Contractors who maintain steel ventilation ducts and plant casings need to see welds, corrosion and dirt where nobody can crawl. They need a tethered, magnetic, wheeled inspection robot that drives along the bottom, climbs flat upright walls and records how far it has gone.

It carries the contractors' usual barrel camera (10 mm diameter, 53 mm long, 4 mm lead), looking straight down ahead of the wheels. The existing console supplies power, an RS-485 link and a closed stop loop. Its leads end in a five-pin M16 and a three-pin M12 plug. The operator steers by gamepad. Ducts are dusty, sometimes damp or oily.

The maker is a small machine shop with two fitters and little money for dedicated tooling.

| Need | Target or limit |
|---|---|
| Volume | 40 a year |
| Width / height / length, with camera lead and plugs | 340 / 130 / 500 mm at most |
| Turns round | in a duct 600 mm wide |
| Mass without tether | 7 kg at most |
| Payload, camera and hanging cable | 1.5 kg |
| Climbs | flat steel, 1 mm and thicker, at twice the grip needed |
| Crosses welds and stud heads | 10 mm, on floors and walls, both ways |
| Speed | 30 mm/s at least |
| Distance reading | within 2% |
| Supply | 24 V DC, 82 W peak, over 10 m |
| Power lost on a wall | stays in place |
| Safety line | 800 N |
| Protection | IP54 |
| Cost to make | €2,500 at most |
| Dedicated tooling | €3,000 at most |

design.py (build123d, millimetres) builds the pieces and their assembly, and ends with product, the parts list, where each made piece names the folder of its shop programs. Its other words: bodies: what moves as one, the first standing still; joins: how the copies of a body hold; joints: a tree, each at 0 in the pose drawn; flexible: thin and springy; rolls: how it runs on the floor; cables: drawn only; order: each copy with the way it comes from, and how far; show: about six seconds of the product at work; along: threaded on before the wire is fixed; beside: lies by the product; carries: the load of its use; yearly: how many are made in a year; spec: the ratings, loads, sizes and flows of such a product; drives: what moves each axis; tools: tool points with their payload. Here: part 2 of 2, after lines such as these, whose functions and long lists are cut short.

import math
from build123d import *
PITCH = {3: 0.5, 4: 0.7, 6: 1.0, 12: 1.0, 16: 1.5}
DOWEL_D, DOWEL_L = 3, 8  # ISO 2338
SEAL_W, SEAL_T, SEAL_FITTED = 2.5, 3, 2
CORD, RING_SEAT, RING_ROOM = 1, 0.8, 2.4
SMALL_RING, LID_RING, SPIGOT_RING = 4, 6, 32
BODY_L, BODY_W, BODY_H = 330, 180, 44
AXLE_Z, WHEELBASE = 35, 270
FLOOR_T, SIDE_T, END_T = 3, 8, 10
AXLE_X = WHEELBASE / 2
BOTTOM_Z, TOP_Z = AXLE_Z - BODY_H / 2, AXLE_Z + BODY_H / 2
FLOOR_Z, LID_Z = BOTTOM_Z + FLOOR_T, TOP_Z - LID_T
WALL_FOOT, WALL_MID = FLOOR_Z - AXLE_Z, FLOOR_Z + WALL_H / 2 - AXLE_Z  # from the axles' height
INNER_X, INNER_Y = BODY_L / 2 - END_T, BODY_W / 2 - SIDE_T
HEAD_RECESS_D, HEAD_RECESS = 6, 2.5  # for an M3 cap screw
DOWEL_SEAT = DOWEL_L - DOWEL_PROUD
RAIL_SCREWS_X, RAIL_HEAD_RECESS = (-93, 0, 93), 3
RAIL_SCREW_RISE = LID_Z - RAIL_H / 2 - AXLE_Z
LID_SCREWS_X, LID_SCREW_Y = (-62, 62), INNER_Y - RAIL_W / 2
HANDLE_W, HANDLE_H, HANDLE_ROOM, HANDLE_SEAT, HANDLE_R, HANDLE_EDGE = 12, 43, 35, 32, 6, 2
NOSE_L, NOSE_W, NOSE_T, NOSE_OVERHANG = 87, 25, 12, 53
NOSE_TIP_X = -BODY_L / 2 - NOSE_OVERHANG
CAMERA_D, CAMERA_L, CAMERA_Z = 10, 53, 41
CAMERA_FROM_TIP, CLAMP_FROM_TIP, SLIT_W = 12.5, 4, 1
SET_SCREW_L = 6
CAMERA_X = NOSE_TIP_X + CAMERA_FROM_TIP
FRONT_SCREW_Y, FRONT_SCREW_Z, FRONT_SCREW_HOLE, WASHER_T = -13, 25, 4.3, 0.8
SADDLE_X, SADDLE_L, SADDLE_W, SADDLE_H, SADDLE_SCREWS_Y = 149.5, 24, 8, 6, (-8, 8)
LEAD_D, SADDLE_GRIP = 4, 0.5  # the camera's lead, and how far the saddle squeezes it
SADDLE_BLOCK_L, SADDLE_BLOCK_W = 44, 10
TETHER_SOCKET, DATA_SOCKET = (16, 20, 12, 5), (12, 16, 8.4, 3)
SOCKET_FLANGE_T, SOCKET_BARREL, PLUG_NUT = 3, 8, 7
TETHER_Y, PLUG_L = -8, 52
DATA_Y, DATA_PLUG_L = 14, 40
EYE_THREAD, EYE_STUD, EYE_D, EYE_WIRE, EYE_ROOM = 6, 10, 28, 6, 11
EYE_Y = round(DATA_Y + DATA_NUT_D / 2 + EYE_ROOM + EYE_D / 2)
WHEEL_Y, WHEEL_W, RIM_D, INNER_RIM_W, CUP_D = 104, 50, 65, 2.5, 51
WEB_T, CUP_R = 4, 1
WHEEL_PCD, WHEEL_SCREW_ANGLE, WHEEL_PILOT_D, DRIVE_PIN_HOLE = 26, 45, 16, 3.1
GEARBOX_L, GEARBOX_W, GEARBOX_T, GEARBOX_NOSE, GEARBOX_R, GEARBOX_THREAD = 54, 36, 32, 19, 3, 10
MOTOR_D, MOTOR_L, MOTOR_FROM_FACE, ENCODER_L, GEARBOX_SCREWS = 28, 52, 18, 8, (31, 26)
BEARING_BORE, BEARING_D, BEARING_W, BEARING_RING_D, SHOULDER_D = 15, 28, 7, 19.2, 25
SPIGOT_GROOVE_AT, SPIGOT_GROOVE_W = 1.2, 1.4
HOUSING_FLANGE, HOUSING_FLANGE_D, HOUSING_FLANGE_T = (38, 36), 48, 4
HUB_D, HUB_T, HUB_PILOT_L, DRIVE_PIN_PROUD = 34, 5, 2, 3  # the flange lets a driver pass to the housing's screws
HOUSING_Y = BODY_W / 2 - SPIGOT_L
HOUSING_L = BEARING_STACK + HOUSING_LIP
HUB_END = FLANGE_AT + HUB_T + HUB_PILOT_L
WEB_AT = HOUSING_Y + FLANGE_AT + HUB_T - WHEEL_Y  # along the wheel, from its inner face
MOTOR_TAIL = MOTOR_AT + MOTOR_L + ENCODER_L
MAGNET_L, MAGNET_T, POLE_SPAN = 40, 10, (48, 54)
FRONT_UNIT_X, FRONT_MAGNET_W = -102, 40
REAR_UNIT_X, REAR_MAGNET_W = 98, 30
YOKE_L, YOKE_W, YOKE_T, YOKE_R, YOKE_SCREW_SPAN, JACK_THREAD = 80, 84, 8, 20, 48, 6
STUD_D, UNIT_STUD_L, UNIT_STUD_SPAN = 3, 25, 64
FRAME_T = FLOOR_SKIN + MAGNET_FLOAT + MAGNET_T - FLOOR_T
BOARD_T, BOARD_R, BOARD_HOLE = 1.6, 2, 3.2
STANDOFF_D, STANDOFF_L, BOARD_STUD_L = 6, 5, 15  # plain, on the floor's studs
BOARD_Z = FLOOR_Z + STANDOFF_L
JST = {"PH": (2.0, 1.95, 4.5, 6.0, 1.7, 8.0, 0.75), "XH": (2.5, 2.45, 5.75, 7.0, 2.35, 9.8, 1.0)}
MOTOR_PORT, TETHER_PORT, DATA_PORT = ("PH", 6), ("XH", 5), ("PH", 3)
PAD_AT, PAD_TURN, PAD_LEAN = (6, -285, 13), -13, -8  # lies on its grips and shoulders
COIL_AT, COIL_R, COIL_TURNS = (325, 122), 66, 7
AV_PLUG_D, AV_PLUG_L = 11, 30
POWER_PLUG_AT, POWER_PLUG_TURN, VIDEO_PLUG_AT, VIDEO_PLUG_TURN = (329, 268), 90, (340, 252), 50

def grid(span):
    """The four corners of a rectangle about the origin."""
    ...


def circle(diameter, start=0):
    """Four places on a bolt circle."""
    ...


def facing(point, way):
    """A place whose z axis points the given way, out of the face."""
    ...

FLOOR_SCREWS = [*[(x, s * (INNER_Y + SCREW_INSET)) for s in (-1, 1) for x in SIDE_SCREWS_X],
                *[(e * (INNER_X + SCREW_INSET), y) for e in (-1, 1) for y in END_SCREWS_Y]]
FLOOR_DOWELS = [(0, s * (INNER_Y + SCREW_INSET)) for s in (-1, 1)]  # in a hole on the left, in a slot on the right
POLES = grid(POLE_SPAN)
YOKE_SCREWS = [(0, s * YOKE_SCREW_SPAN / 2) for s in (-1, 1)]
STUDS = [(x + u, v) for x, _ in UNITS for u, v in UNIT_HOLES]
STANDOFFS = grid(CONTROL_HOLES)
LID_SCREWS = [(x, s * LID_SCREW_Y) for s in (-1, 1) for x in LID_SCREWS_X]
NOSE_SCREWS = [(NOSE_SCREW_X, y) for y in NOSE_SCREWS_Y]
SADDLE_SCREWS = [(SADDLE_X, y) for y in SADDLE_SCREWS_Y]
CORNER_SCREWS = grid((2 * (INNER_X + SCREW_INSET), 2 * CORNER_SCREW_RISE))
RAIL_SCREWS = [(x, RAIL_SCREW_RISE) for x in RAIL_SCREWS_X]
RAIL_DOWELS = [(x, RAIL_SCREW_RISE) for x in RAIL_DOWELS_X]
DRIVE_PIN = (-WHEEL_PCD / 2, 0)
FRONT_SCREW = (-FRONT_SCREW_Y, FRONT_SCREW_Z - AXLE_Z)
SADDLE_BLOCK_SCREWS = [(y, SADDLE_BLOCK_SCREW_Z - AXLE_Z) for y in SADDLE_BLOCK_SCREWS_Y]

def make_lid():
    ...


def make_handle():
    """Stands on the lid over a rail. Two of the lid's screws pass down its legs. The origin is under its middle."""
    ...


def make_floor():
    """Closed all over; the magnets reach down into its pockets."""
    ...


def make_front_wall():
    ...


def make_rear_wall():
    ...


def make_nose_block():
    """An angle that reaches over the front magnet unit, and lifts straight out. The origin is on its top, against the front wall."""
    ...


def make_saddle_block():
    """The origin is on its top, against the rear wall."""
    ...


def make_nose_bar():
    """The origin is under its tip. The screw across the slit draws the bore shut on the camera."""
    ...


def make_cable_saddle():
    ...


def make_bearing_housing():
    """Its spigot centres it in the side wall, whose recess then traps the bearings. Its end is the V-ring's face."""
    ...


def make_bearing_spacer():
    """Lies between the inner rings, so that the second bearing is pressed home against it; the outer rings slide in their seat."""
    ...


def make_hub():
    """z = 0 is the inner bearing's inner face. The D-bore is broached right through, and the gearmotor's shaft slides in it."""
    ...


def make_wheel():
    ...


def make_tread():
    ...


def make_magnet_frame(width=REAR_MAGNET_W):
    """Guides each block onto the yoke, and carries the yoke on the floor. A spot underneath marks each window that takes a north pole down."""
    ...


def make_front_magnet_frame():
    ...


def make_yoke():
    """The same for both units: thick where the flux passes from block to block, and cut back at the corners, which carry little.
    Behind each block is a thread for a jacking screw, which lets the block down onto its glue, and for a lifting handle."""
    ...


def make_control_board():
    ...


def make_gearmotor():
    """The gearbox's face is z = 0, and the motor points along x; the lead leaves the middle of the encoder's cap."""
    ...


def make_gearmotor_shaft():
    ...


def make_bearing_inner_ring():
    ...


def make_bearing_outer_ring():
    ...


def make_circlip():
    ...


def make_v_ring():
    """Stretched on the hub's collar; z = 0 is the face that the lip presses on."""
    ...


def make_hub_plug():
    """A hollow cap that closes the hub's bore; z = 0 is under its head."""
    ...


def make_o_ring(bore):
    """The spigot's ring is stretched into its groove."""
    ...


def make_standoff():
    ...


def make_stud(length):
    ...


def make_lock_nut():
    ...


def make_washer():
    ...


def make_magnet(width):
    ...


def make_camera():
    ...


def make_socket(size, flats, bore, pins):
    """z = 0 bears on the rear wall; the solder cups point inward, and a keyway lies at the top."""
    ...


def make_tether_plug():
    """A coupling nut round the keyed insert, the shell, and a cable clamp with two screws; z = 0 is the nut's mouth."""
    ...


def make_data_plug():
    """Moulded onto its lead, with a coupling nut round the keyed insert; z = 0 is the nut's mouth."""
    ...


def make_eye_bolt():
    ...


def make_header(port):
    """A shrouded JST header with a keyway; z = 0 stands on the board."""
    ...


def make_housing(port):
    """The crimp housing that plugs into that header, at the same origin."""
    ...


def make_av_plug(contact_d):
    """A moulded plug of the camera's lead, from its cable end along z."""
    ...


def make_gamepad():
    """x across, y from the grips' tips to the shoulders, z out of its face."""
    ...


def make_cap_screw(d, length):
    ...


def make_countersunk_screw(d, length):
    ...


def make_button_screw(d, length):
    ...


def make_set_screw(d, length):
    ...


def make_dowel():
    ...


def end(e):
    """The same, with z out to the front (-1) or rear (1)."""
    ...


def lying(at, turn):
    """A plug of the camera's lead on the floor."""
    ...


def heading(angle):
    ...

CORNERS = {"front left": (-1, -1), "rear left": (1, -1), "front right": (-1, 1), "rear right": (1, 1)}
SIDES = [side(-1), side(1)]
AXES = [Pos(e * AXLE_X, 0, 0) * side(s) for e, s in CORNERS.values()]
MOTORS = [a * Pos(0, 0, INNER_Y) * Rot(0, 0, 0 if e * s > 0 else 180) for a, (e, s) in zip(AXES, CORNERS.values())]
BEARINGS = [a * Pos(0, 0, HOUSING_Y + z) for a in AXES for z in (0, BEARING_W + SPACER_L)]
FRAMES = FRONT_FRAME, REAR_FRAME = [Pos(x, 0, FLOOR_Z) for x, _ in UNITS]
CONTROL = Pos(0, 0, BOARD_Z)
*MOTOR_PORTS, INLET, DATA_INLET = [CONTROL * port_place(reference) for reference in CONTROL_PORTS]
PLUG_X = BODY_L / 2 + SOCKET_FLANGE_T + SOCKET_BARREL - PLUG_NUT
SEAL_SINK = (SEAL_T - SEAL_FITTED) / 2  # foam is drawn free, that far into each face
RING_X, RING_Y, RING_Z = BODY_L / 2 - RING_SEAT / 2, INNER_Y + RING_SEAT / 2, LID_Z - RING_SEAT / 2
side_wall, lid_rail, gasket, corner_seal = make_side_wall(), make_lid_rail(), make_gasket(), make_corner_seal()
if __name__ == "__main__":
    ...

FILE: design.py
    housing, spacer, hub, wheel, tread = make_bearing_housing(), make_bearing_spacer(), make_hub(), make_wheel(), make_tread()
    yoke, front_magnet, magnet, hub_plug = make_yoke(), make_magnet(FRONT_MAGNET_W), make_magnet(REAR_MAGNET_W), make_hub_plug()
    gearmotor, shaft, circlip, v_ring, dowel = make_gearmotor(), make_gearmotor_shaft(), make_circlip(), make_v_ring(), make_dowel()
    outer_ring, inner_ring = make_bearing_outer_ring(), make_bearing_inner_ring()
    standoff, unit_stud, board_stud, lock_nut = make_standoff(), make_stud(UNIT_STUD_L), make_stud(BOARD_STUD_L), make_lock_nut()
    o_ring = {bore: make_o_ring(bore) for bore in (SMALL_RING, LID_RING, DATA_SOCKET[0], TETHER_SOCKET[0], SPIGOT_RING)}
    cap = {size: make_cap_screw(*size) for size in ((3, 10), (3, 12), (3, 14), (3, 20), (4, 16), (4, 40))}
    nose_screw, handle = make_countersunk_screw(4, 20), make_handle()
    button = {size: make_button_screw(*size) for size in ((3, 8), (3, 16), (4, 8))}
    header = {port: make_header(port) for port in (MOTOR_PORT, TETHER_PORT, DATA_PORT)}
    plug = {port: make_housing(port) for port in header}

    assembly = Compound(children=[
        Pos(0, 0, BOTTOM_Z) * make_floor(),  # Floor-1
        *[s * Pos(0, 0, INNER_Y) * side_wall for s in SIDES],  # Side wall
        end(-1) * Pos(0, 0, INNER_X) * make_front_wall(),  # Front wall-1
        end(1) * Pos(0, 0, INNER_X) * make_rear_wall(),  # Rear wall-1
        *[s * Pos(0, RAIL_SCREW_RISE, LID_SCREW_Y) * lid_rail for s in SIDES],  # Lid rail
        Pos(-INNER_X, 0, LID_Z) * make_nose_block(),  # Nose block-1
        Pos(INNER_X, 0, LID_Z) * make_saddle_block(),  # Saddle block-1
        Pos(0, 0, LID_Z - SEAL_FITTED - SEAL_SINK) * gasket,  # Lid gasket-1
        Pos(0, 0, FLOOR_Z - SEAL_SINK) * gasket,  # Floor gasket-1
        *[a * Pos(-e * s * (INNER_X + SEAL_W / 2 - AXLE_X), WALL_MID, INNER_Y - SEAL_FITTED - SEAL_SINK) * corner_seal for a, (e, s) in zip(AXES, CORNERS.values())],  # Corner seal
        Pos(0, 0, LID_Z) * make_lid(),  # Lid-1
        *[Pos(0, s * LID_SCREW_Y, TOP_Z) * handle for s in (-1, 1)],  # Handle
        Pos(NOSE_TIP_X, 0, TOP_Z) * make_nose_bar(),  # Nose bar-1
        Pos(CAMERA_X, 0, CAMERA_Z) * make_camera(),  # Camera-1
        Pos(SADDLE_X, 0, TOP_Z) * make_cable_saddle(),  # Cable saddle-1
        end(1) * Pos(TETHER_Y, 0, BODY_L / 2) * make_socket(*TETHER_SOCKET),  # Tether socket-1
        end(1) * Pos(TETHER_Y, 0, PLUG_X) * make_tether_plug(),  # Tether plug-1
        end(1) * Pos(DATA_Y, 0, BODY_L / 2) * make_socket(*DATA_SOCKET),  # Data socket-1
        end(1) * Pos(DATA_Y, 0, PLUG_X) * make_data_plug(),  # Data plug-1
        end(1) * Pos(EYE_Y, 0, BODY_L / 2) * make_eye_bolt(),  # Safety eye-1
        *[m * gearmotor for m in MOTORS],  # Gearmotor
        *[a * Pos(0, 0, INNER_Y) * shaft for a in AXES],  # Gearmotor shaft
        *[a * Pos(0, 0, HOUSING_Y) * housing for a in AXES],  # Bearing housing
        *[b * outer_ring for b in BEARINGS],  # Bearing outer ring
        *[b * inner_ring for b in BEARINGS],  # Bearing inner ring
        *[a * Pos(0, 0, HOUSING_Y + BEARING_W) * spacer for a in AXES],  # Bearing spacer
        *[a * Pos(0, 0, HOUSING_Y) * hub for a in AXES],  # Hub
        *[a * Pos(0, 0, HOUSING_Y + HUB_END) * hub_plug for a in AXES],  # Hub plug
        *[a * Pos(0, 0, HOUSING_Y) * circlip for a in AXES],  # Circlip
        *[a * Pos(0, 0, HOUSING_Y + HOUSING_L) * v_ring for a in AXES],  # V-ring
        *[a * Pos(*DRIVE_PIN, WHEEL_Y + WEB_AT + DRIVE_PIN_PROUD - DOWEL_L) * dowel for a in AXES],  # Drive pin
        *[a * Pos(0, 0, WHEEL_Y) * wheel for a in AXES],  # Wheel
        *[a * Pos(0, 0, WHEEL_Y + INNER_RIM_W) * tread for a in AXES],  # Tread
        FRONT_FRAME * make_front_magnet_frame(),  # Front magnet frame-1
        REAR_FRAME * make_magnet_frame(),  # Magnet frame-1
        *[FRONT_FRAME * Pos(*p, FRAME_T - MAGNET_T) * front_magnet for p in POLES],  # Front magnet
        *[REAR_FRAME * Pos(*p, FRAME_T - MAGNET_T) * magnet for p in POLES],  # Magnet
        *[f * Pos(0, 0, FRAME_T) * yoke for f in FRAMES],  # Yoke
        *[a * Pos(*p, RING_Y) * o_ring[SMALL_RING] for a in AXES for p in grid(GEARBOX_SCREWS)],  # Drive O-ring
        *[s * Pos(*p, RING_Y) * o_ring[SMALL_RING] for s in SIDES for p in RAIL_SCREWS],  # Rail O-ring
        *[a * Pos(0, 0, HOUSING_Y + SPIGOT_GROOVE_AT + SPIGOT_GROOVE_W / 2) * o_ring[SPIGOT_RING] for a in AXES],  # Housing O-ring
        *[Pos(*p, RING_Z) * o_ring[LID_RING] for p in LID_SCREWS + NOSE_SCREWS],  # Lid O-ring
        *[Pos(*p, RING_Z) * o_ring[SMALL_RING] for p in SADDLE_SCREWS],  # Saddle O-ring
        end(-1) * Pos(*FRONT_SCREW, RING_X) * o_ring[SMALL_RING],  # Front O-ring-1
        end(1) * Pos(EYE_Y, 0, RING_X) * o_ring[LID_RING],  # Eye O-ring-1
        end(1) * Pos(TETHER_Y, 0, RING_X) * o_ring[TETHER_SOCKET[0]],  # Socket O-ring-1
        end(1) * Pos(DATA_Y, 0, RING_X) * o_ring[DATA_SOCKET[0]],  # Data O-ring-1
        CONTROL * make_control_board(),  # Control board-1
        *[p * header[MOTOR_PORT] for p in MOTOR_PORTS],  # Motor header
        *[p * plug[MOTOR_PORT] for p in MOTOR_PORTS],  # Motor plug
        DATA_INLET * header[DATA_PORT],  # Signal header-1
        DATA_INLET * plug[DATA_PORT],  # Signal plug-1
        INLET * header[TETHER_PORT],  # Inlet header-1
        INLET * plug[TETHER_PORT],  # Inlet plug-1
        *[Pos(*p, FLOOR_Z) * standoff for p in STANDOFFS],  # Standoff
        *[Pos(*p, FLOOR_Z + DOWEL_SEAT - DOWEL_L) * dowel for p in FLOOR_DOWELS],  # Floor dowel
        *[s * Pos(*p, INNER_Y - DOWEL_SEAT) * dowel for s in SIDES for p in RAIL_DOWELS],  # Rail dowel
        *[facing((*p, BOTTOM_Z), (0, 0, -1)) * button[3, 8] for p in FLOOR_SCREWS],  # Floor screw
        *[s * Pos(*p, BODY_W / 2) * button[3, 16] for s in SIDES for p in CORNER_SCREWS],  # Corner screw
        *[s * Pos(*p, BODY_W / 2 - RAIL_HEAD_RECESS) * cap[3, 10] for s in SIDES for p in RAIL_SCREWS],  # Rail screw
        *[end(1) * facing((*p, INNER_X - SADDLE_BLOCK_W + HEAD_RECESS), (0, 0, -1)) * cap[3, 12] for p in SADDLE_BLOCK_SCREWS],  # Block screw
        end(-1) * Pos(*FRONT_SCREW, BODY_L / 2) * make_washer(),  # Front washer-1
        end(-1) * Pos(*FRONT_SCREW, BODY_L / 2 + WASHER_T) * cap[4, 16],  # Front screw-1
        *[a * Pos(*p, BODY_W / 2 + HOUSING_FLANGE_T) * cap[3, 20] for a in AXES for p in grid(GEARBOX_SCREWS)],  # Housing screw
        *[a * Pos(*p, WHEEL_Y + WEB_AT + WEB_T) * button[4, 8] for a in AXES for p in circle(WHEEL_PCD, WHEEL_SCREW_ANGLE)],  # Wheel screw
        *[f * Pos(*p, FRAME_T + YOKE_T) * cap[3, 14] for f in FRAMES for p in YOKE_SCREWS],  # Yoke screw
        *[Pos(*p, BOTTOM_Z) * unit_stud for p in STUDS],  # Magnet stud
        *[Pos(*p, FLOOR_Z + FRAME_T + YOKE_T) * lock_nut for p in STUDS],  # Magnet nut
        *[Pos(*p, BOTTOM_Z) * board_stud for p in STANDOFFS],  # Board stud
        *[Pos(*p, BOARD_Z + BOARD_T) * lock_nut for p in STANDOFFS],  # Board nut
        *[Pos(*p, TOP_Z + HANDLE_SEAT) * cap[4, 40] for p in LID_SCREWS],  # Lid screw
        *[Pos(*p, TOP_Z + NOSE_T) * nose_screw for p in NOSE_SCREWS],  # Nose screw
        *[Pos(*p, TOP_Z + SADDLE_H) * cap[3, 14] for p in SADDLE_SCREWS],  # Saddle screw
        facing((NOSE_TIP_X + CLAMP_FROM_TIP, HEAD_RECESS - NOSE_W / 2, TOP_Z + NOSE_T / 2), (0, -1, 0)) * cap[3, 20],  # Clamp screw-1
        facing((CAMERA_X, -CAMERA_D / 2 - SET_SCREW_L, TOP_Z + NOSE_T / 2), (0, -1, 0)) * make_set_screw(3, SET_SCREW_L),  # Camera set screw-1
        lying(POWER_PLUG_AT, POWER_PLUG_TURN) * make_av_plug(5.5),  # Camera power plug-1
        lying(VIDEO_PLUG_AT, VIDEO_PLUG_TURN) * make_av_plug(8.3),  # Camera video plug-1
        Pos(*PAD_AT) * Rot(0, 0, PAD_TURN) * Rot(PAD_LEAN, 0, 0) * make_gamepad(),  # Gamepad-1
    ])


# ---------------------------------------------------------------- the product
def copies(name, first, last=None):
    return [f"{name}-{k}" for k in range(first, (last or first) + 1)]


def nth(name, k, each=1):
    """The copies of a piece that belong to wheel, side or unit k, counted from 0."""
    return copies(name, k * each + 1, (k + 1) * each)


def put(names, way=None, travel=30):
    return {"put": names, "from": list(way), "travel": travel} if way else {"put": names}


def drive_steps(k):
    """One wheel drive goes onto its loose side wall. The hub stands on its flange while a sleeve presses each bearing on by its inner ring.
    The gearbox has no pilot: its shaft centres it in the hub, within the play of its holes, and only then are the four screws tightened."""
    s = list(CORNERS.values())[k][1]
    out, inward = (0, s, 0), (0, -s, 0)
    inner, outer = ([f"Bearing outer ring-{n}", f"Bearing inner ring-{n}"] for n in (2 * k + 1, 2 * k + 2))
    return [
        {"group": f"axle {k + 1}", "steps": [
            put(nth("Hub", k)), put(nth("Drive pin", k), out, 15), put(nth("V-ring", k), inward, 40), put(nth("Bearing housing", k), inward, 40),
            put(outer, inward, 35), put(nth("Bearing spacer", k), inward), put(inner, inward), put(nth("Circlip", k), inward, 10),
            put(nth("Housing O-ring", k), inward, 10), put(nth("Hub plug", k), out, 15)]},
        put([f"@axle {k + 1}"], out), put(nth("Drive O-ring", k, 4), inward, 10),
        put(nth("Gearmotor", k) + nth("Gearmotor shaft", k), inward, 40), put(nth("Housing screw", k, 4), out, 40),
    ]


def side_steps(k):
    """A side wall takes its rail and its two drives on the bench, and closes on the end walls over two corner seals."""
    out, inward = (LEFT, RIGHT)[k], (RIGHT, LEFT)[k]
    return [put(nth("Corner seal", k, 2), out, 15),
            {"group": f"side {k + 1}", "steps": [
                put(nth("Side wall", k)), put(nth("Floor dowel", k), BELOW, 15), put(nth("Rail O-ring", k, 3), inward, 10),
                {"group": f"rail {k + 1}", "steps": [put(nth("Lid rail", k)), put(nth("Rail dowel", k, 2), out, 15)]},
                put([f"@rail {k + 1}"], inward), put(nth("Rail screw", k, 3), out), *drive_steps(2 * k), *drive_steps(2 * k + 1)]},
            put([f"@side {k + 1}"], out, 60), put(nth("Corner screw", k, 4), out)]


def wheel_steps(k):
    out = (0, list(CORNERS.values())[k][1], 0)
    return [{"group": f"wheel {k + 1}", "steps": [put(nth("Wheel", k)), put(nth("Tread", k), out, 60)]},
            put([f"@wheel {k + 1}"], out), put(nth("Wheel screw", k, 4), out, 60)]


def magnet_steps(k):
    """The yoke is screwed to its frame before any magnet is near. In a non-magnetic jig the blocks then go in one at a time, each on a jacking screw."""
    return [{"group": f"magnet unit {k + 1}", "steps": [put([f"{BLOCKS[k]} frame-1"]), put(nth("Yoke", k), ABOVE), put(nth("Yoke screw", k, 2), ABOVE),
                                                        *[put([magnet], BELOW) for magnet in copies(BLOCKS[k], 1, len(POLES))]]},
            put([f"@magnet unit {k + 1}"], ABOVE, 60), put(nth("Magnet nut", k, 2), ABOVE, 50)]


def plug_top(place, port, way):
    """Where a lead leaves (way 1) or enters (way -1) a board's plug."""
    _, _, width, _, back, top, _ = JST[port[0]]
    return ["frame", list((place * Pos(0, back - width / 2, top)).position), [0, 0, way]]


def lead(d, finish, *points):
    return {"d": d, "finish": finish, "through": [p if p[0] == "frame" else ["frame", list(p[0]), list(p[1])] for p in points]}


def motor_lead(k):
    e, s = list(CORNERS.values())[k]
    start = (MOTORS[k] * Pos(MOTOR_TAIL, 0, -MOTOR_FROM_FACE)).position
    return lead(3, "grey rubber", (start, (-e, 0, 0)), ((e * 28, s * 61, 40), (-e, -s * 0.8, 1)), ((e * 24, s * 50, 46), (0, -s, 0)),
                ((e * 24, s * 40.6, 38), (0, -s * 0.2, -1)), plug_top(MOTOR_PORTS[k], MOTOR_PORT, -1))


def inlet_lead(d, y, place, port):
    """From a socket's cups, over the rear magnet unit and down into its plug on the board."""
    top = plug_top(place, port, -1)
    x, over, z = top[1]
    return lead(d, "black rubber", ((INNER_X, y, AXLE_Z), AHEAD), ((110, (y + over) / 2, 42), (-1, 0, 0.2)), ((x + 17, over, z + 17), AHEAD),
                ((x + 5, over, z + 12), (-1, 0, -1)), top)


def coil():
    """The camera lead's spare length, wound loosely on the floor, anticlockwise from the robot's side."""
    points = []
    for k in range(4 * COIL_TURNS + 2):
        angle, radius = 90 * k - 70, COIL_R + 13 * math.sin(1.1 * k)
        x, y, _ = heading(angle)
        points.append(((COIL_AT[0] + radius * x, COIL_AT[1] + radius * y, LEAD_D / 2 + (4 * COIL_TURNS + 1 - k) / 2), heading(angle + 90)))
    return points


def thread(male, d, pitch, start, stop):
    return {"male": male, "d": d, "pitch": pitch, "from": list(start), "to": list(stop)}


def socket_threads(size, coupling_pitch):
    return [thread(True, size, PITCH[size], (0, 0, 0), (0, 0, -END_T)),
            thread(True, size, coupling_pitch, (0, 0, SOCKET_FLANGE_T), (0, 0, SOCKET_FLANGE_T + SOCKET_BARREL))]


def made(folder, material, finish):
    return {"folder": folder, "material": material, "finish": finish}


def o_ring_of(bore):
    return {"bought": f"ORING {bore}x{CORD}", "finish": "black rubber"}


def magnet_of(width, grams):
    return {"bought": f"neodymium block magnet N52 {MAGNET_L} x {width} x {MAGNET_T}, nickel plated, north face marked", "finish": "nickel",
            "material": "neodymium", "grams": grams}


def standard(name):
    return {"bought": name, "finish": "stainless steel"}


ABOVE, BELOW, AHEAD, BEHIND, LEFT, RIGHT = (0, 0, 1), (0, 0, -1), (-1, 0, 0), (1, 0, 0), (0, -1, 0), (0, 1, 0)
ALUMINIUM, BRIGHT, BLACK = "aluminium 6061-T6", "aluminium", "black anodised"
GEARMOTOR = "DC worm gear motor, 24 V 15 W, self-locking 640:1, 4 N m at 8.5 rpm, with Hall encoder"
PEAK_TORQUE = 5.4
BLOCKS = ("Front magnet", "Magnet")  # of the front and the rear unit
WHEEL_NAMES = [f"{corner} wheel" for corner in CORNERS]
FLOOR_STUDS = copies("Magnet stud", 1, len(STUDS)) + copies("Board stud", 1, len(STANDOFFS))
SPLITTER = (362, 226, LEAD_D / 2)  # where the camera's lead forks to its two plugs
HEADERS = [*copies("Motor header", 1, 4), "Inlet header-1", "Signal header-1"]
PORT_KINDS = (("Motor", MOTOR_PORT, 2), ("Signal", DATA_PORT, 2), ("Inlet", TETHER_PORT, 3))

product = {
    "name": "Magnetic wheeled duct inspection robot",
    "yearly": 40,
    "pieces": {
        "Floor": made("floor", ALUMINIUM, BLACK),
        "Side wall": made("side_wall", ALUMINIUM, BLACK),
        "Front wall": made("front_wall", ALUMINIUM, BRIGHT),
        "Rear wall": made("rear_wall", ALUMINIUM, BRIGHT),
        "Lid rail": made("lid_rail", ALUMINIUM, BRIGHT),
        "Nose block": made("nose_block", ALUMINIUM, BRIGHT),
        "Saddle block": made("saddle_block", ALUMINIUM, BRIGHT),
        # The foam is soft closed-cell silicone sponge, 20 kPa at a third, with a self-adhesive back that holds it for assembly
        "Lid gasket": made("gasket", "foam", "black foam"),
        "Floor gasket": made("gasket", "foam", "black foam"),
        "Corner seal": made("corner_seal", "foam", "black foam"),
        "Lid": made("lid", "aluminium 5052-H32", "brushed aluminium"),
        "Handle": made("handle", ALUMINIUM, BRIGHT),
        "Nose bar": made("nose_bar", ALUMINIUM, BRIGHT),
        "Cable saddle": made("cable_saddle", ALUMINIUM, BRIGHT),
        "Bearing housing": made("bearing_housing", ALUMINIUM, BLACK),
        "Bearing spacer": made("bearing_spacer", ALUMINIUM, BRIGHT),
        "Hub": made("hub", "stainless steel 303", "stainless steel"),
        "Wheel": made("wheel", ALUMINIUM, BRIGHT),
        "Tread": made("tread", "rubber NBR", "black rubber"),
        "Front magnet frame": made("front_magnet_frame", ALUMINIUM, BRIGHT),
        "Magnet frame": made("magnet_frame", ALUMINIUM, BRIGHT),
        "Yoke": made("yoke", "mild steel S235", "zinc steel"),
        "Control board": made("control_board", "FR4", "green plastic"),
        "Gearmotor": {"bought": GEARMOTOR, "finish": "steel", "material": "steel", "grams": 310,
                      "threads": [thread(False, 3, 0.5, (*p, 0), (*p, -GEARBOX_THREAD)) for p in grid(GEARBOX_SCREWS)]},
        "Gearmotor shaft": {"bought": GEARMOTOR, "finish": "steel", "material": "steel", "grams": 16},
        "Bearing outer ring": {"bought": "BEARING 6902"},
        "Bearing inner ring": {"bought": "BEARING 6902"},
        "Circlip": {"bought": "circlip DIN 471 15 x 1", "finish": "stainless steel", "material": "stainless spring steel 301", "grams": 0.7, "flexible": True},
        "V-ring": {"bought": "V-ring VA-18 NBR", "finish": "black rubber", "material": "rubber NBR", "grams": 1},
        "Hub plug": {"bought": "hollow rubber sealing plug for a 9 mm hole, NBR", "finish": "black rubber", "material": "rubber NBR", "grams": 0.5},
        "Housing O-ring": o_ring_of(SPIGOT_RING),
        "Socket O-ring": o_ring_of(TETHER_SOCKET[0]),
        "Data O-ring": o_ring_of(DATA_SOCKET[0]),
        **{f"{use} O-ring": o_ring_of(LID_RING) for use in ("Lid", "Eye")},
        **{f"{use} O-ring": o_ring_of(SMALL_RING) for use in ("Saddle", "Front", "Drive", "Rail")},
        "Front magnet": magnet_of(FRONT_MAGNET_W, 120),
        "Magnet": magnet_of(REAR_MAGNET_W, 90),
        "Camera": {"bought": "barrel camera 10 mm with lamps, 12 V 1 W, composite video, IP67", "finish": "black paint", "material": "aluminium", "grams": 15},
        "Camera power plug": {"bought": "moulded DC plug 5.5 x 2.1, 12 V 1 A", "finish": "#d0203c plastic", "material": "PVC", "grams": 4},
        "Camera video plug": {"bought": "moulded phono plug, 75 ohm", "finish": "#e0cc40 plastic", "material": "PVC", "grams": 4},
        "Gamepad": {"bought": "wireless gamepad with two sticks, 2.4 GHz", "finish": "black plastic", "material": "ABS", "grams": 200},
        "Tether socket": {"bought": "sealed circular panel socket M16, 5 pins, 60 V 5 A", "finish": "nickel", "material": "brass", "grams": 16,
                          "threads": socket_threads(TETHER_SOCKET[0], 0.75)},
        "Tether plug": {"bought": "sealed circular cable plug M16 with cable clamp, 5 pins, 60 V 5 A", "finish": "nickel", "material": "brass", "grams": 35,
                        "threads": [thread(False, TETHER_SOCKET[0], 0.75, (0, 0, 0), (0, 0, PLUG_NUT))]},
        "Data socket": {"bought": "sealed circular panel socket M12, 3 pins, 60 V 4 A", "finish": "nickel", "material": "brass", "grams": 10,
                        "threads": socket_threads(DATA_SOCKET[0], 1)},
        "Data plug": {"bought": "sealed moulded cable plug M12, 3 pins, 60 V 4 A", "finish": "black plastic", "material": "TPU", "grams": 10,
                      "threads": [thread(False, DATA_SOCKET[0], 1, (0, 0, 0), (0, 0, PLUG_NUT))]},
        "Safety eye": {"bought": "eye bolt M6 x 10", "finish": "stainless steel", "material": "stainless steel 304", "grams": 25,
                       "threads": [thread(True, EYE_THREAD, 1, (0, 0, 0), (0, 0, -EYE_STUD))]},
        **{f"{use} header": {"bought": f"JST B{pins}B-{series} pin header, {amps} A", "finish": "white plastic", "material": "PA6", "grams": 0.8}
           for use, (series, pins), amps in PORT_KINDS},
        **{f"{use} plug": {"bought": f"JST {series}-{pins} crimp plug, {amps} A", "finish": "white plastic", "material": "PA6", "grams": 0.6}
           for use, (series, pins), amps in PORT_KINDS},
        "Standoff": {"bought": "plain spacer 3.2 x 6 x 5", "finish": "nickel", "material": "brass", "grams": 0.9},
        "Magnet stud": standard(f"STUD M3x{UNIT_STUD_L}"),
        "Board stud": standard(f"STUD M3x{BOARD_STUD_L}"),
        **{f"{use} nut": standard("ISO10511 M3") for use in ("Magnet", "Board")},
        **{f"{use} dowel": standard("ISO2338 3x8") for use in ("Floor", "Rail")},
        "Drive pin": standard("ISO2338 3x8"),
        "Floor screw": standard("ISO7380 M3x8"),
        "Corner screw": {"bought": "ISO7380 M3x16", "finish": "blackened steel"},
        "Rail screw": {"bought": "ISO4762 M3x10", "finish": "blackened steel"},
        "Block screw": standard("ISO4762 M3x12"),
        "Front screw": standard("ISO4762 M4x16"),
        "Front washer": standard("ISO7089 M4"),
        "Housing screw": {"bought": "ISO4762 M3x20", "finish": "blackened steel"},
        "Wheel screw": standard("ISO7380 M4x8"),
        "Yoke screw": standard("ISO4762 M3x14"),
        "Lid screw": standard("ISO4762 M4x40"),
        "Nose screw": standard("ISO10642 M4x20"),
        "Saddle screw": standard("ISO4762 M3x14"),
        "Clamp screw": standard("ISO4762 M3x20"),
        "Camera set screw": {"bought": "ISO4026 M3x6", "finish": "blackened steel"},
    },
    "bodies": {
        "frame": ["Floor-1"],
        **{name: [*[copy for piece in ("Gearmotor shaft", "Hub", "Hub plug", "Bearing spacer", "Circlip", "V-ring", "Drive pin", "Wheel", "Tread")
                    for copy in nth(piece, k)],
                  *nth("Bearing inner ring", k, 2), *nth("Wheel screw", k, 4)]
           for k, name in enumerate(WHEEL_NAMES)},
    },
    "joins": [
        *[[f"Bearing inner ring-{k + 1}", f"Hub-{k // 2 + 1}", "press"] for k in range(8)],
        *[[f"{piece}-{k}", f"Hub-{k}", how] for k in range(1, 5)
          for piece, how in (("Circlip", "snap"), ("V-ring", "press"), ("Drive pin", "press"), ("Hub plug", "press"))],
        *[[f"Tread-{k}", f"Wheel-{k}", "glue"] for k in range(1, 5)],
        *[[magnet, f"Yoke-{k + 1}", "glue"] for k, block in enumerate(BLOCKS) for magnet in copies(block, 1, len(POLES))],
        *[[f"Floor dowel-{k}", f"Side wall-{k}", "press"] for k in (1, 2)],
        *[[f"Rail dowel-{k + 1}", f"Lid rail-{k // 2 + 1}", "press"] for k in range(4)],
        *[[name, "Floor-1", "press"] for name in FLOOR_STUDS],
        *[[name, "Control board-1", "solder"] for name in HEADERS],
        *[[name.replace("header", "plug"), name, "press"] for name in HEADERS],
        ["Nose bar-1", "Camera-1", "clamp"],
    ],
    "joints": [{"name": name, "type": "hinge", "on": "frame", "moves": name, "at": [e * AXLE_X, s * INNER_Y, AXLE_Z], "axis": [0, -1, 0]}
               for name, (e, s) in zip(WHEEL_NAMES, CORNERS.values())],
    # Motor: 32 mN m/A, 9 ohm, 0.08 A idle. A single-start worm of 40:1 and two spur stages of 4:1 make 640:1 at 35%, or 7.2 N m/A:
    # 0.64 A gives 4 N m at 8.5 rpm, and the bridge's limit of 0.83 A gives 5.4 N m.
    # Lightly loaded it runs at 10.5 rpm, which is 38 mm/s; 12 counts x 640 resolve 0.03 mm of travel.
    # Overload: each bridge mirrors the winding's own current to the controller, also while it chops at its limit, so a stall reads 0.79 A.
    # The controller switches all drives off if one stays over 0.64 A for 10 s, or is powered for 0.5 s without a count from its encoder.
    # On a wall with payload (77 N), climbing asks 0.68 N m a wheel, a 10 mm edge 2.7, and turning on the spot 3.1 at a friction of 0.6,
    # 4.0 on clean dry steel (0.8), and 4.8 there with the ribs worn away. The worm's lead angle of 3 degrees locks it when the power is cut.
    # Limits of use, for a grip of twice the weight at a friction of 0.6 (257 N of pull): it climbs flat steel of 1 mm or more, 0.8 mm with half
    # the payload, and shells from 9 m across. In thinner or round ducts it keeps to the bottom. It crosses crests of 8 degrees.
    # It crosses 10 mm studs and welds on the level, and nose first up a wall of 2 mm or more. There, by friction alone, the thrust against 77 N
    # is 96 N with the front wheels at the edge and 83 N with the rear ones, and with an axle on top the magnets still pull 260 N.
    # A wall of 1 mm saturates, and allows 6 mm. Backing up a wall, it crosses 7 mm on plate and 4 mm on 1 mm sheet.
    # The magnets are always live, so it is never set on bare steel by hand. It goes on and off over a plywood ramp, 15 mm thick with a taper
    # of 1 in 10, on which the pull is 62 N; the ramp comes with the robot but, like the console and the line's belay, is left out here.
    # That pull can't hold it on a wall: there ramp and robot hang from the belay, and the safety line carries the robot, nose down, while it
    # drives down the taper, hands off, or backs up it. It grips by itself once the front wheels are on the steel. Dead, it is hauled onto the ramp.
    "drives": [{"joint": name, "by": [f"Gearmotor-{k + 1}", f"Gearmotor shaft-{k + 1}"], "rated": 4, "peak": PEAK_TORQUE, "speed": 63}
               for k, name in enumerate(WHEEL_NAMES)],
    "rolls": {"along": [-1, 0, 0], "wheels": [[name, f"Tread-{k + 1}"] for k, name in enumerate(WHEEL_NAMES)]},
    "tools": [{"on": "Camera-1", "at": [CAMERA_X, 0, CAMERA_Z], "payload_kg": 1.5}],
    "beside": ["Gamepad-1"],

    # Rails
    #   24 V, 3.4 A peak: from the operator's console (100 W), by two pairs of 0.5 mm2 in the tether, and of 0.33 mm2 in the inlet lead
    #     (AWG 22, the most that an XH crimp takes; 1.7 A a contact), to J5 and the 5 A fuse of the control board.
    #   Motor rail, 24 V, 3.3 A peak: from relay K1 to the four bridges; it has a surge diode of its own, behind the relay.
    #   5 V, 0.1 A: from the converter on the board to the logic, the bridges' current reference and the encoders.
    #     The converter takes 42 V, since slowing motors lift the 24 V rail until the surge diodes clamp it.
    #   12 V, 0.1 A: from the console by the red plug to the camera and its lamps; its video returns by the yellow plug.
    # Loads and inputs
    #   Each motor: one DRV8251A bridge on the board, limited to 0.83 A, by two cores of its motor lead; the bridge's current mirror
    #     goes to an analogue input of the microcontroller.
    #   Each encoder: the other four cores of that lead, to the microcontroller.
    #   Stop button: at the console, in the tether's fifth core, which feeds the coil of K1; open, it cuts all four drives, and the worms hold.
    #   Gamepad: read at the console, which sends commands on the data lead's RS-485 pair, to J6. There are no brakes or fans.
    "cables": [
        *[motor_lead(k) for k in range(4)],
        inlet_lead(4.5, TETHER_Y, INLET, TETHER_PORT),
        inlet_lead(3, DATA_Y, DATA_INLET, DATA_PORT),
        # the camera's lead: over the lid, under the saddle, and through its coil to the fork; 3 m of its 10 are drawn
        lead(LEAD_D, "black rubber", ((CAMERA_X, 0, CAMERA_Z + CAMERA_L), ABOVE), ((-199, 0, 107), (1, 0, 1)), ((-183, 0, 112), (1, 0, 0)),
             ((-83, 0, 94), (1, 0, -0.21)), ((64, 0, 68), (1, 0, -0.14)),
             ((SADDLE_X - SADDLE_W, 0, TOP_Z + LEAD_D / 2), BEHIND), ((BODY_L / 2 + 2, 0, TOP_Z + LEAD_D / 2), BEHIND),
             ((222, 6, 51), (1, 0.2, -0.3)), ((285, 38, 22), (1, 0.4, -0.3)), *coil(), (SPLITTER, heading(120))),
        lead(3, "black rubber", (SPLITTER, heading(120)), ((*POWER_PLUG_AT, AV_PLUG_D / 2), heading(POWER_PLUG_TURN))),
        lead(3, "black rubber", (SPLITTER, heading(150)), ((*VIDEO_PLUG_AT, AV_PLUG_D / 2), heading(VIDEO_PLUG_TURN))),
        # as far as they lie by the robot: the data lead, the tether for power and stop, and the safety line
        lead(3.5, "black rubber", ((PLUG_X + DATA_PLUG_L, DATA_Y, AXLE_Z), BEHIND), ((272, 8, 28), (1, -0.1, -0.3)), ((377, 3, 3), (1, 0.15, 0)),
             ((575, 72, 2), (1, 0.35, 0))),
        lead(6, "black rubber", ((PLUG_X + PLUG_L, TETHER_Y, AXLE_Z), BEHIND), ((262, -19, 25), (1, -0.7, -0.35)), ((369, -92, 3), (1, -0.9, 0))),
        lead(4, "light grey plastic", ((BODY_L / 2 + 29, EYE_Y, AXLE_Z), BEHIND), ((282, 9, 12), (1, -0.7, -0.15)), ((406, -65, 2), (1, -0.7, 0))),
    ],
    "order": [
        put(["Rear wall-1"]), put(["Saddle block-1"], AHEAD), put(copies("Block screw", 1, 2), AHEAD),
        put(["Socket O-ring-1", "Data O-ring-1", "Eye O-ring-1"], BEHIND, 10),
        put(["Tether socket-1"], BEHIND), put(["Data socket-1"], BEHIND), put(["Safety eye-1"], BEHIND),
        put(["Front wall-1"], AHEAD), *side_steps(0), *side_steps(1), put(["Floor gasket-1"], BELOW, 15),
        {"group": "floor", "steps": [put(["Floor-1"]), put(FLOOR_STUDS, BELOW, 30)]},
        put(["@floor"], BELOW), put(copies("Floor screw", 1, len(FLOOR_SCREWS)), BELOW, 12), put(copies("Standoff", 1, len(STANDOFFS)), ABOVE, 50),
        {"group": "control", "steps": [put(["Control board-1"]), put(HEADERS, ABOVE, 10)]}, put(["@control"], ABOVE, 50),
        put(copies("Board nut", 1, len(STANDOFFS)), ABOVE, 50),
        *[step for k in range(4) for step in wheel_steps(k)], *magnet_steps(0), *magnet_steps(1),
        put([name.replace("header", "plug") for name in HEADERS], ABOVE, 40),
        put(["Nose block-1"], ABOVE, 50), put(["Front O-ring-1"], AHEAD, 10), put(["Front washer-1"], AHEAD, 10), put(["Front screw-1"], AHEAD),
        put(["Lid gasket-1", *copies("Lid O-ring", 1, 6), *copies("Saddle O-ring", 1, 2)], ABOVE), put(["Lid-1"], ABOVE),
        put(copies("Handle", 1, 2), ABOVE, 50), put(copies("Lid screw", 1, 4), ABOVE, 60),
        put(["Nose bar-1"], ABOVE), put(copies("Nose screw", 1, 2), ABOVE), put(["Camera-1"], ABOVE, 40),
        put(["Clamp screw-1", "Camera set screw-1"], LEFT), put(["Cable saddle-1"], ABOVE), put(copies("Saddle screw", 1, 2), ABOVE),
        put(["Data plug-1"], BEHIND), put(["Tether plug-1"], BEHIND),
        put(["Camera power plug-1", "Camera video plug-1"], ABOVE), put(["Gamepad-1"], (0, -1, 1), 100),
    ],
    "show": [{"move": {"roll": 170}, "seconds": 4.6}, {"move": {"roll": 100}, "seconds": 1.9}],
    "carries": [{"on": ["Nose bar-1"], "newtons": 15}],
    # With the wheels locked, the safety line drags the robot back with up to 600 N.
    "spec": {"grams": 6570, "volts": 24, "watts": 82, "ip": 54,
             "loads": [*[{"on": yoke, "newtons": 800, "way": BELOW} for yoke in copies("Yoke", 1, 2)],
                       *[{"joint": name, "newton_metres": PEAK_TORQUE} for name in WHEEL_NAMES], {"on": "Safety eye-1", "newtons": 800, "way": BEHIND}]},
}
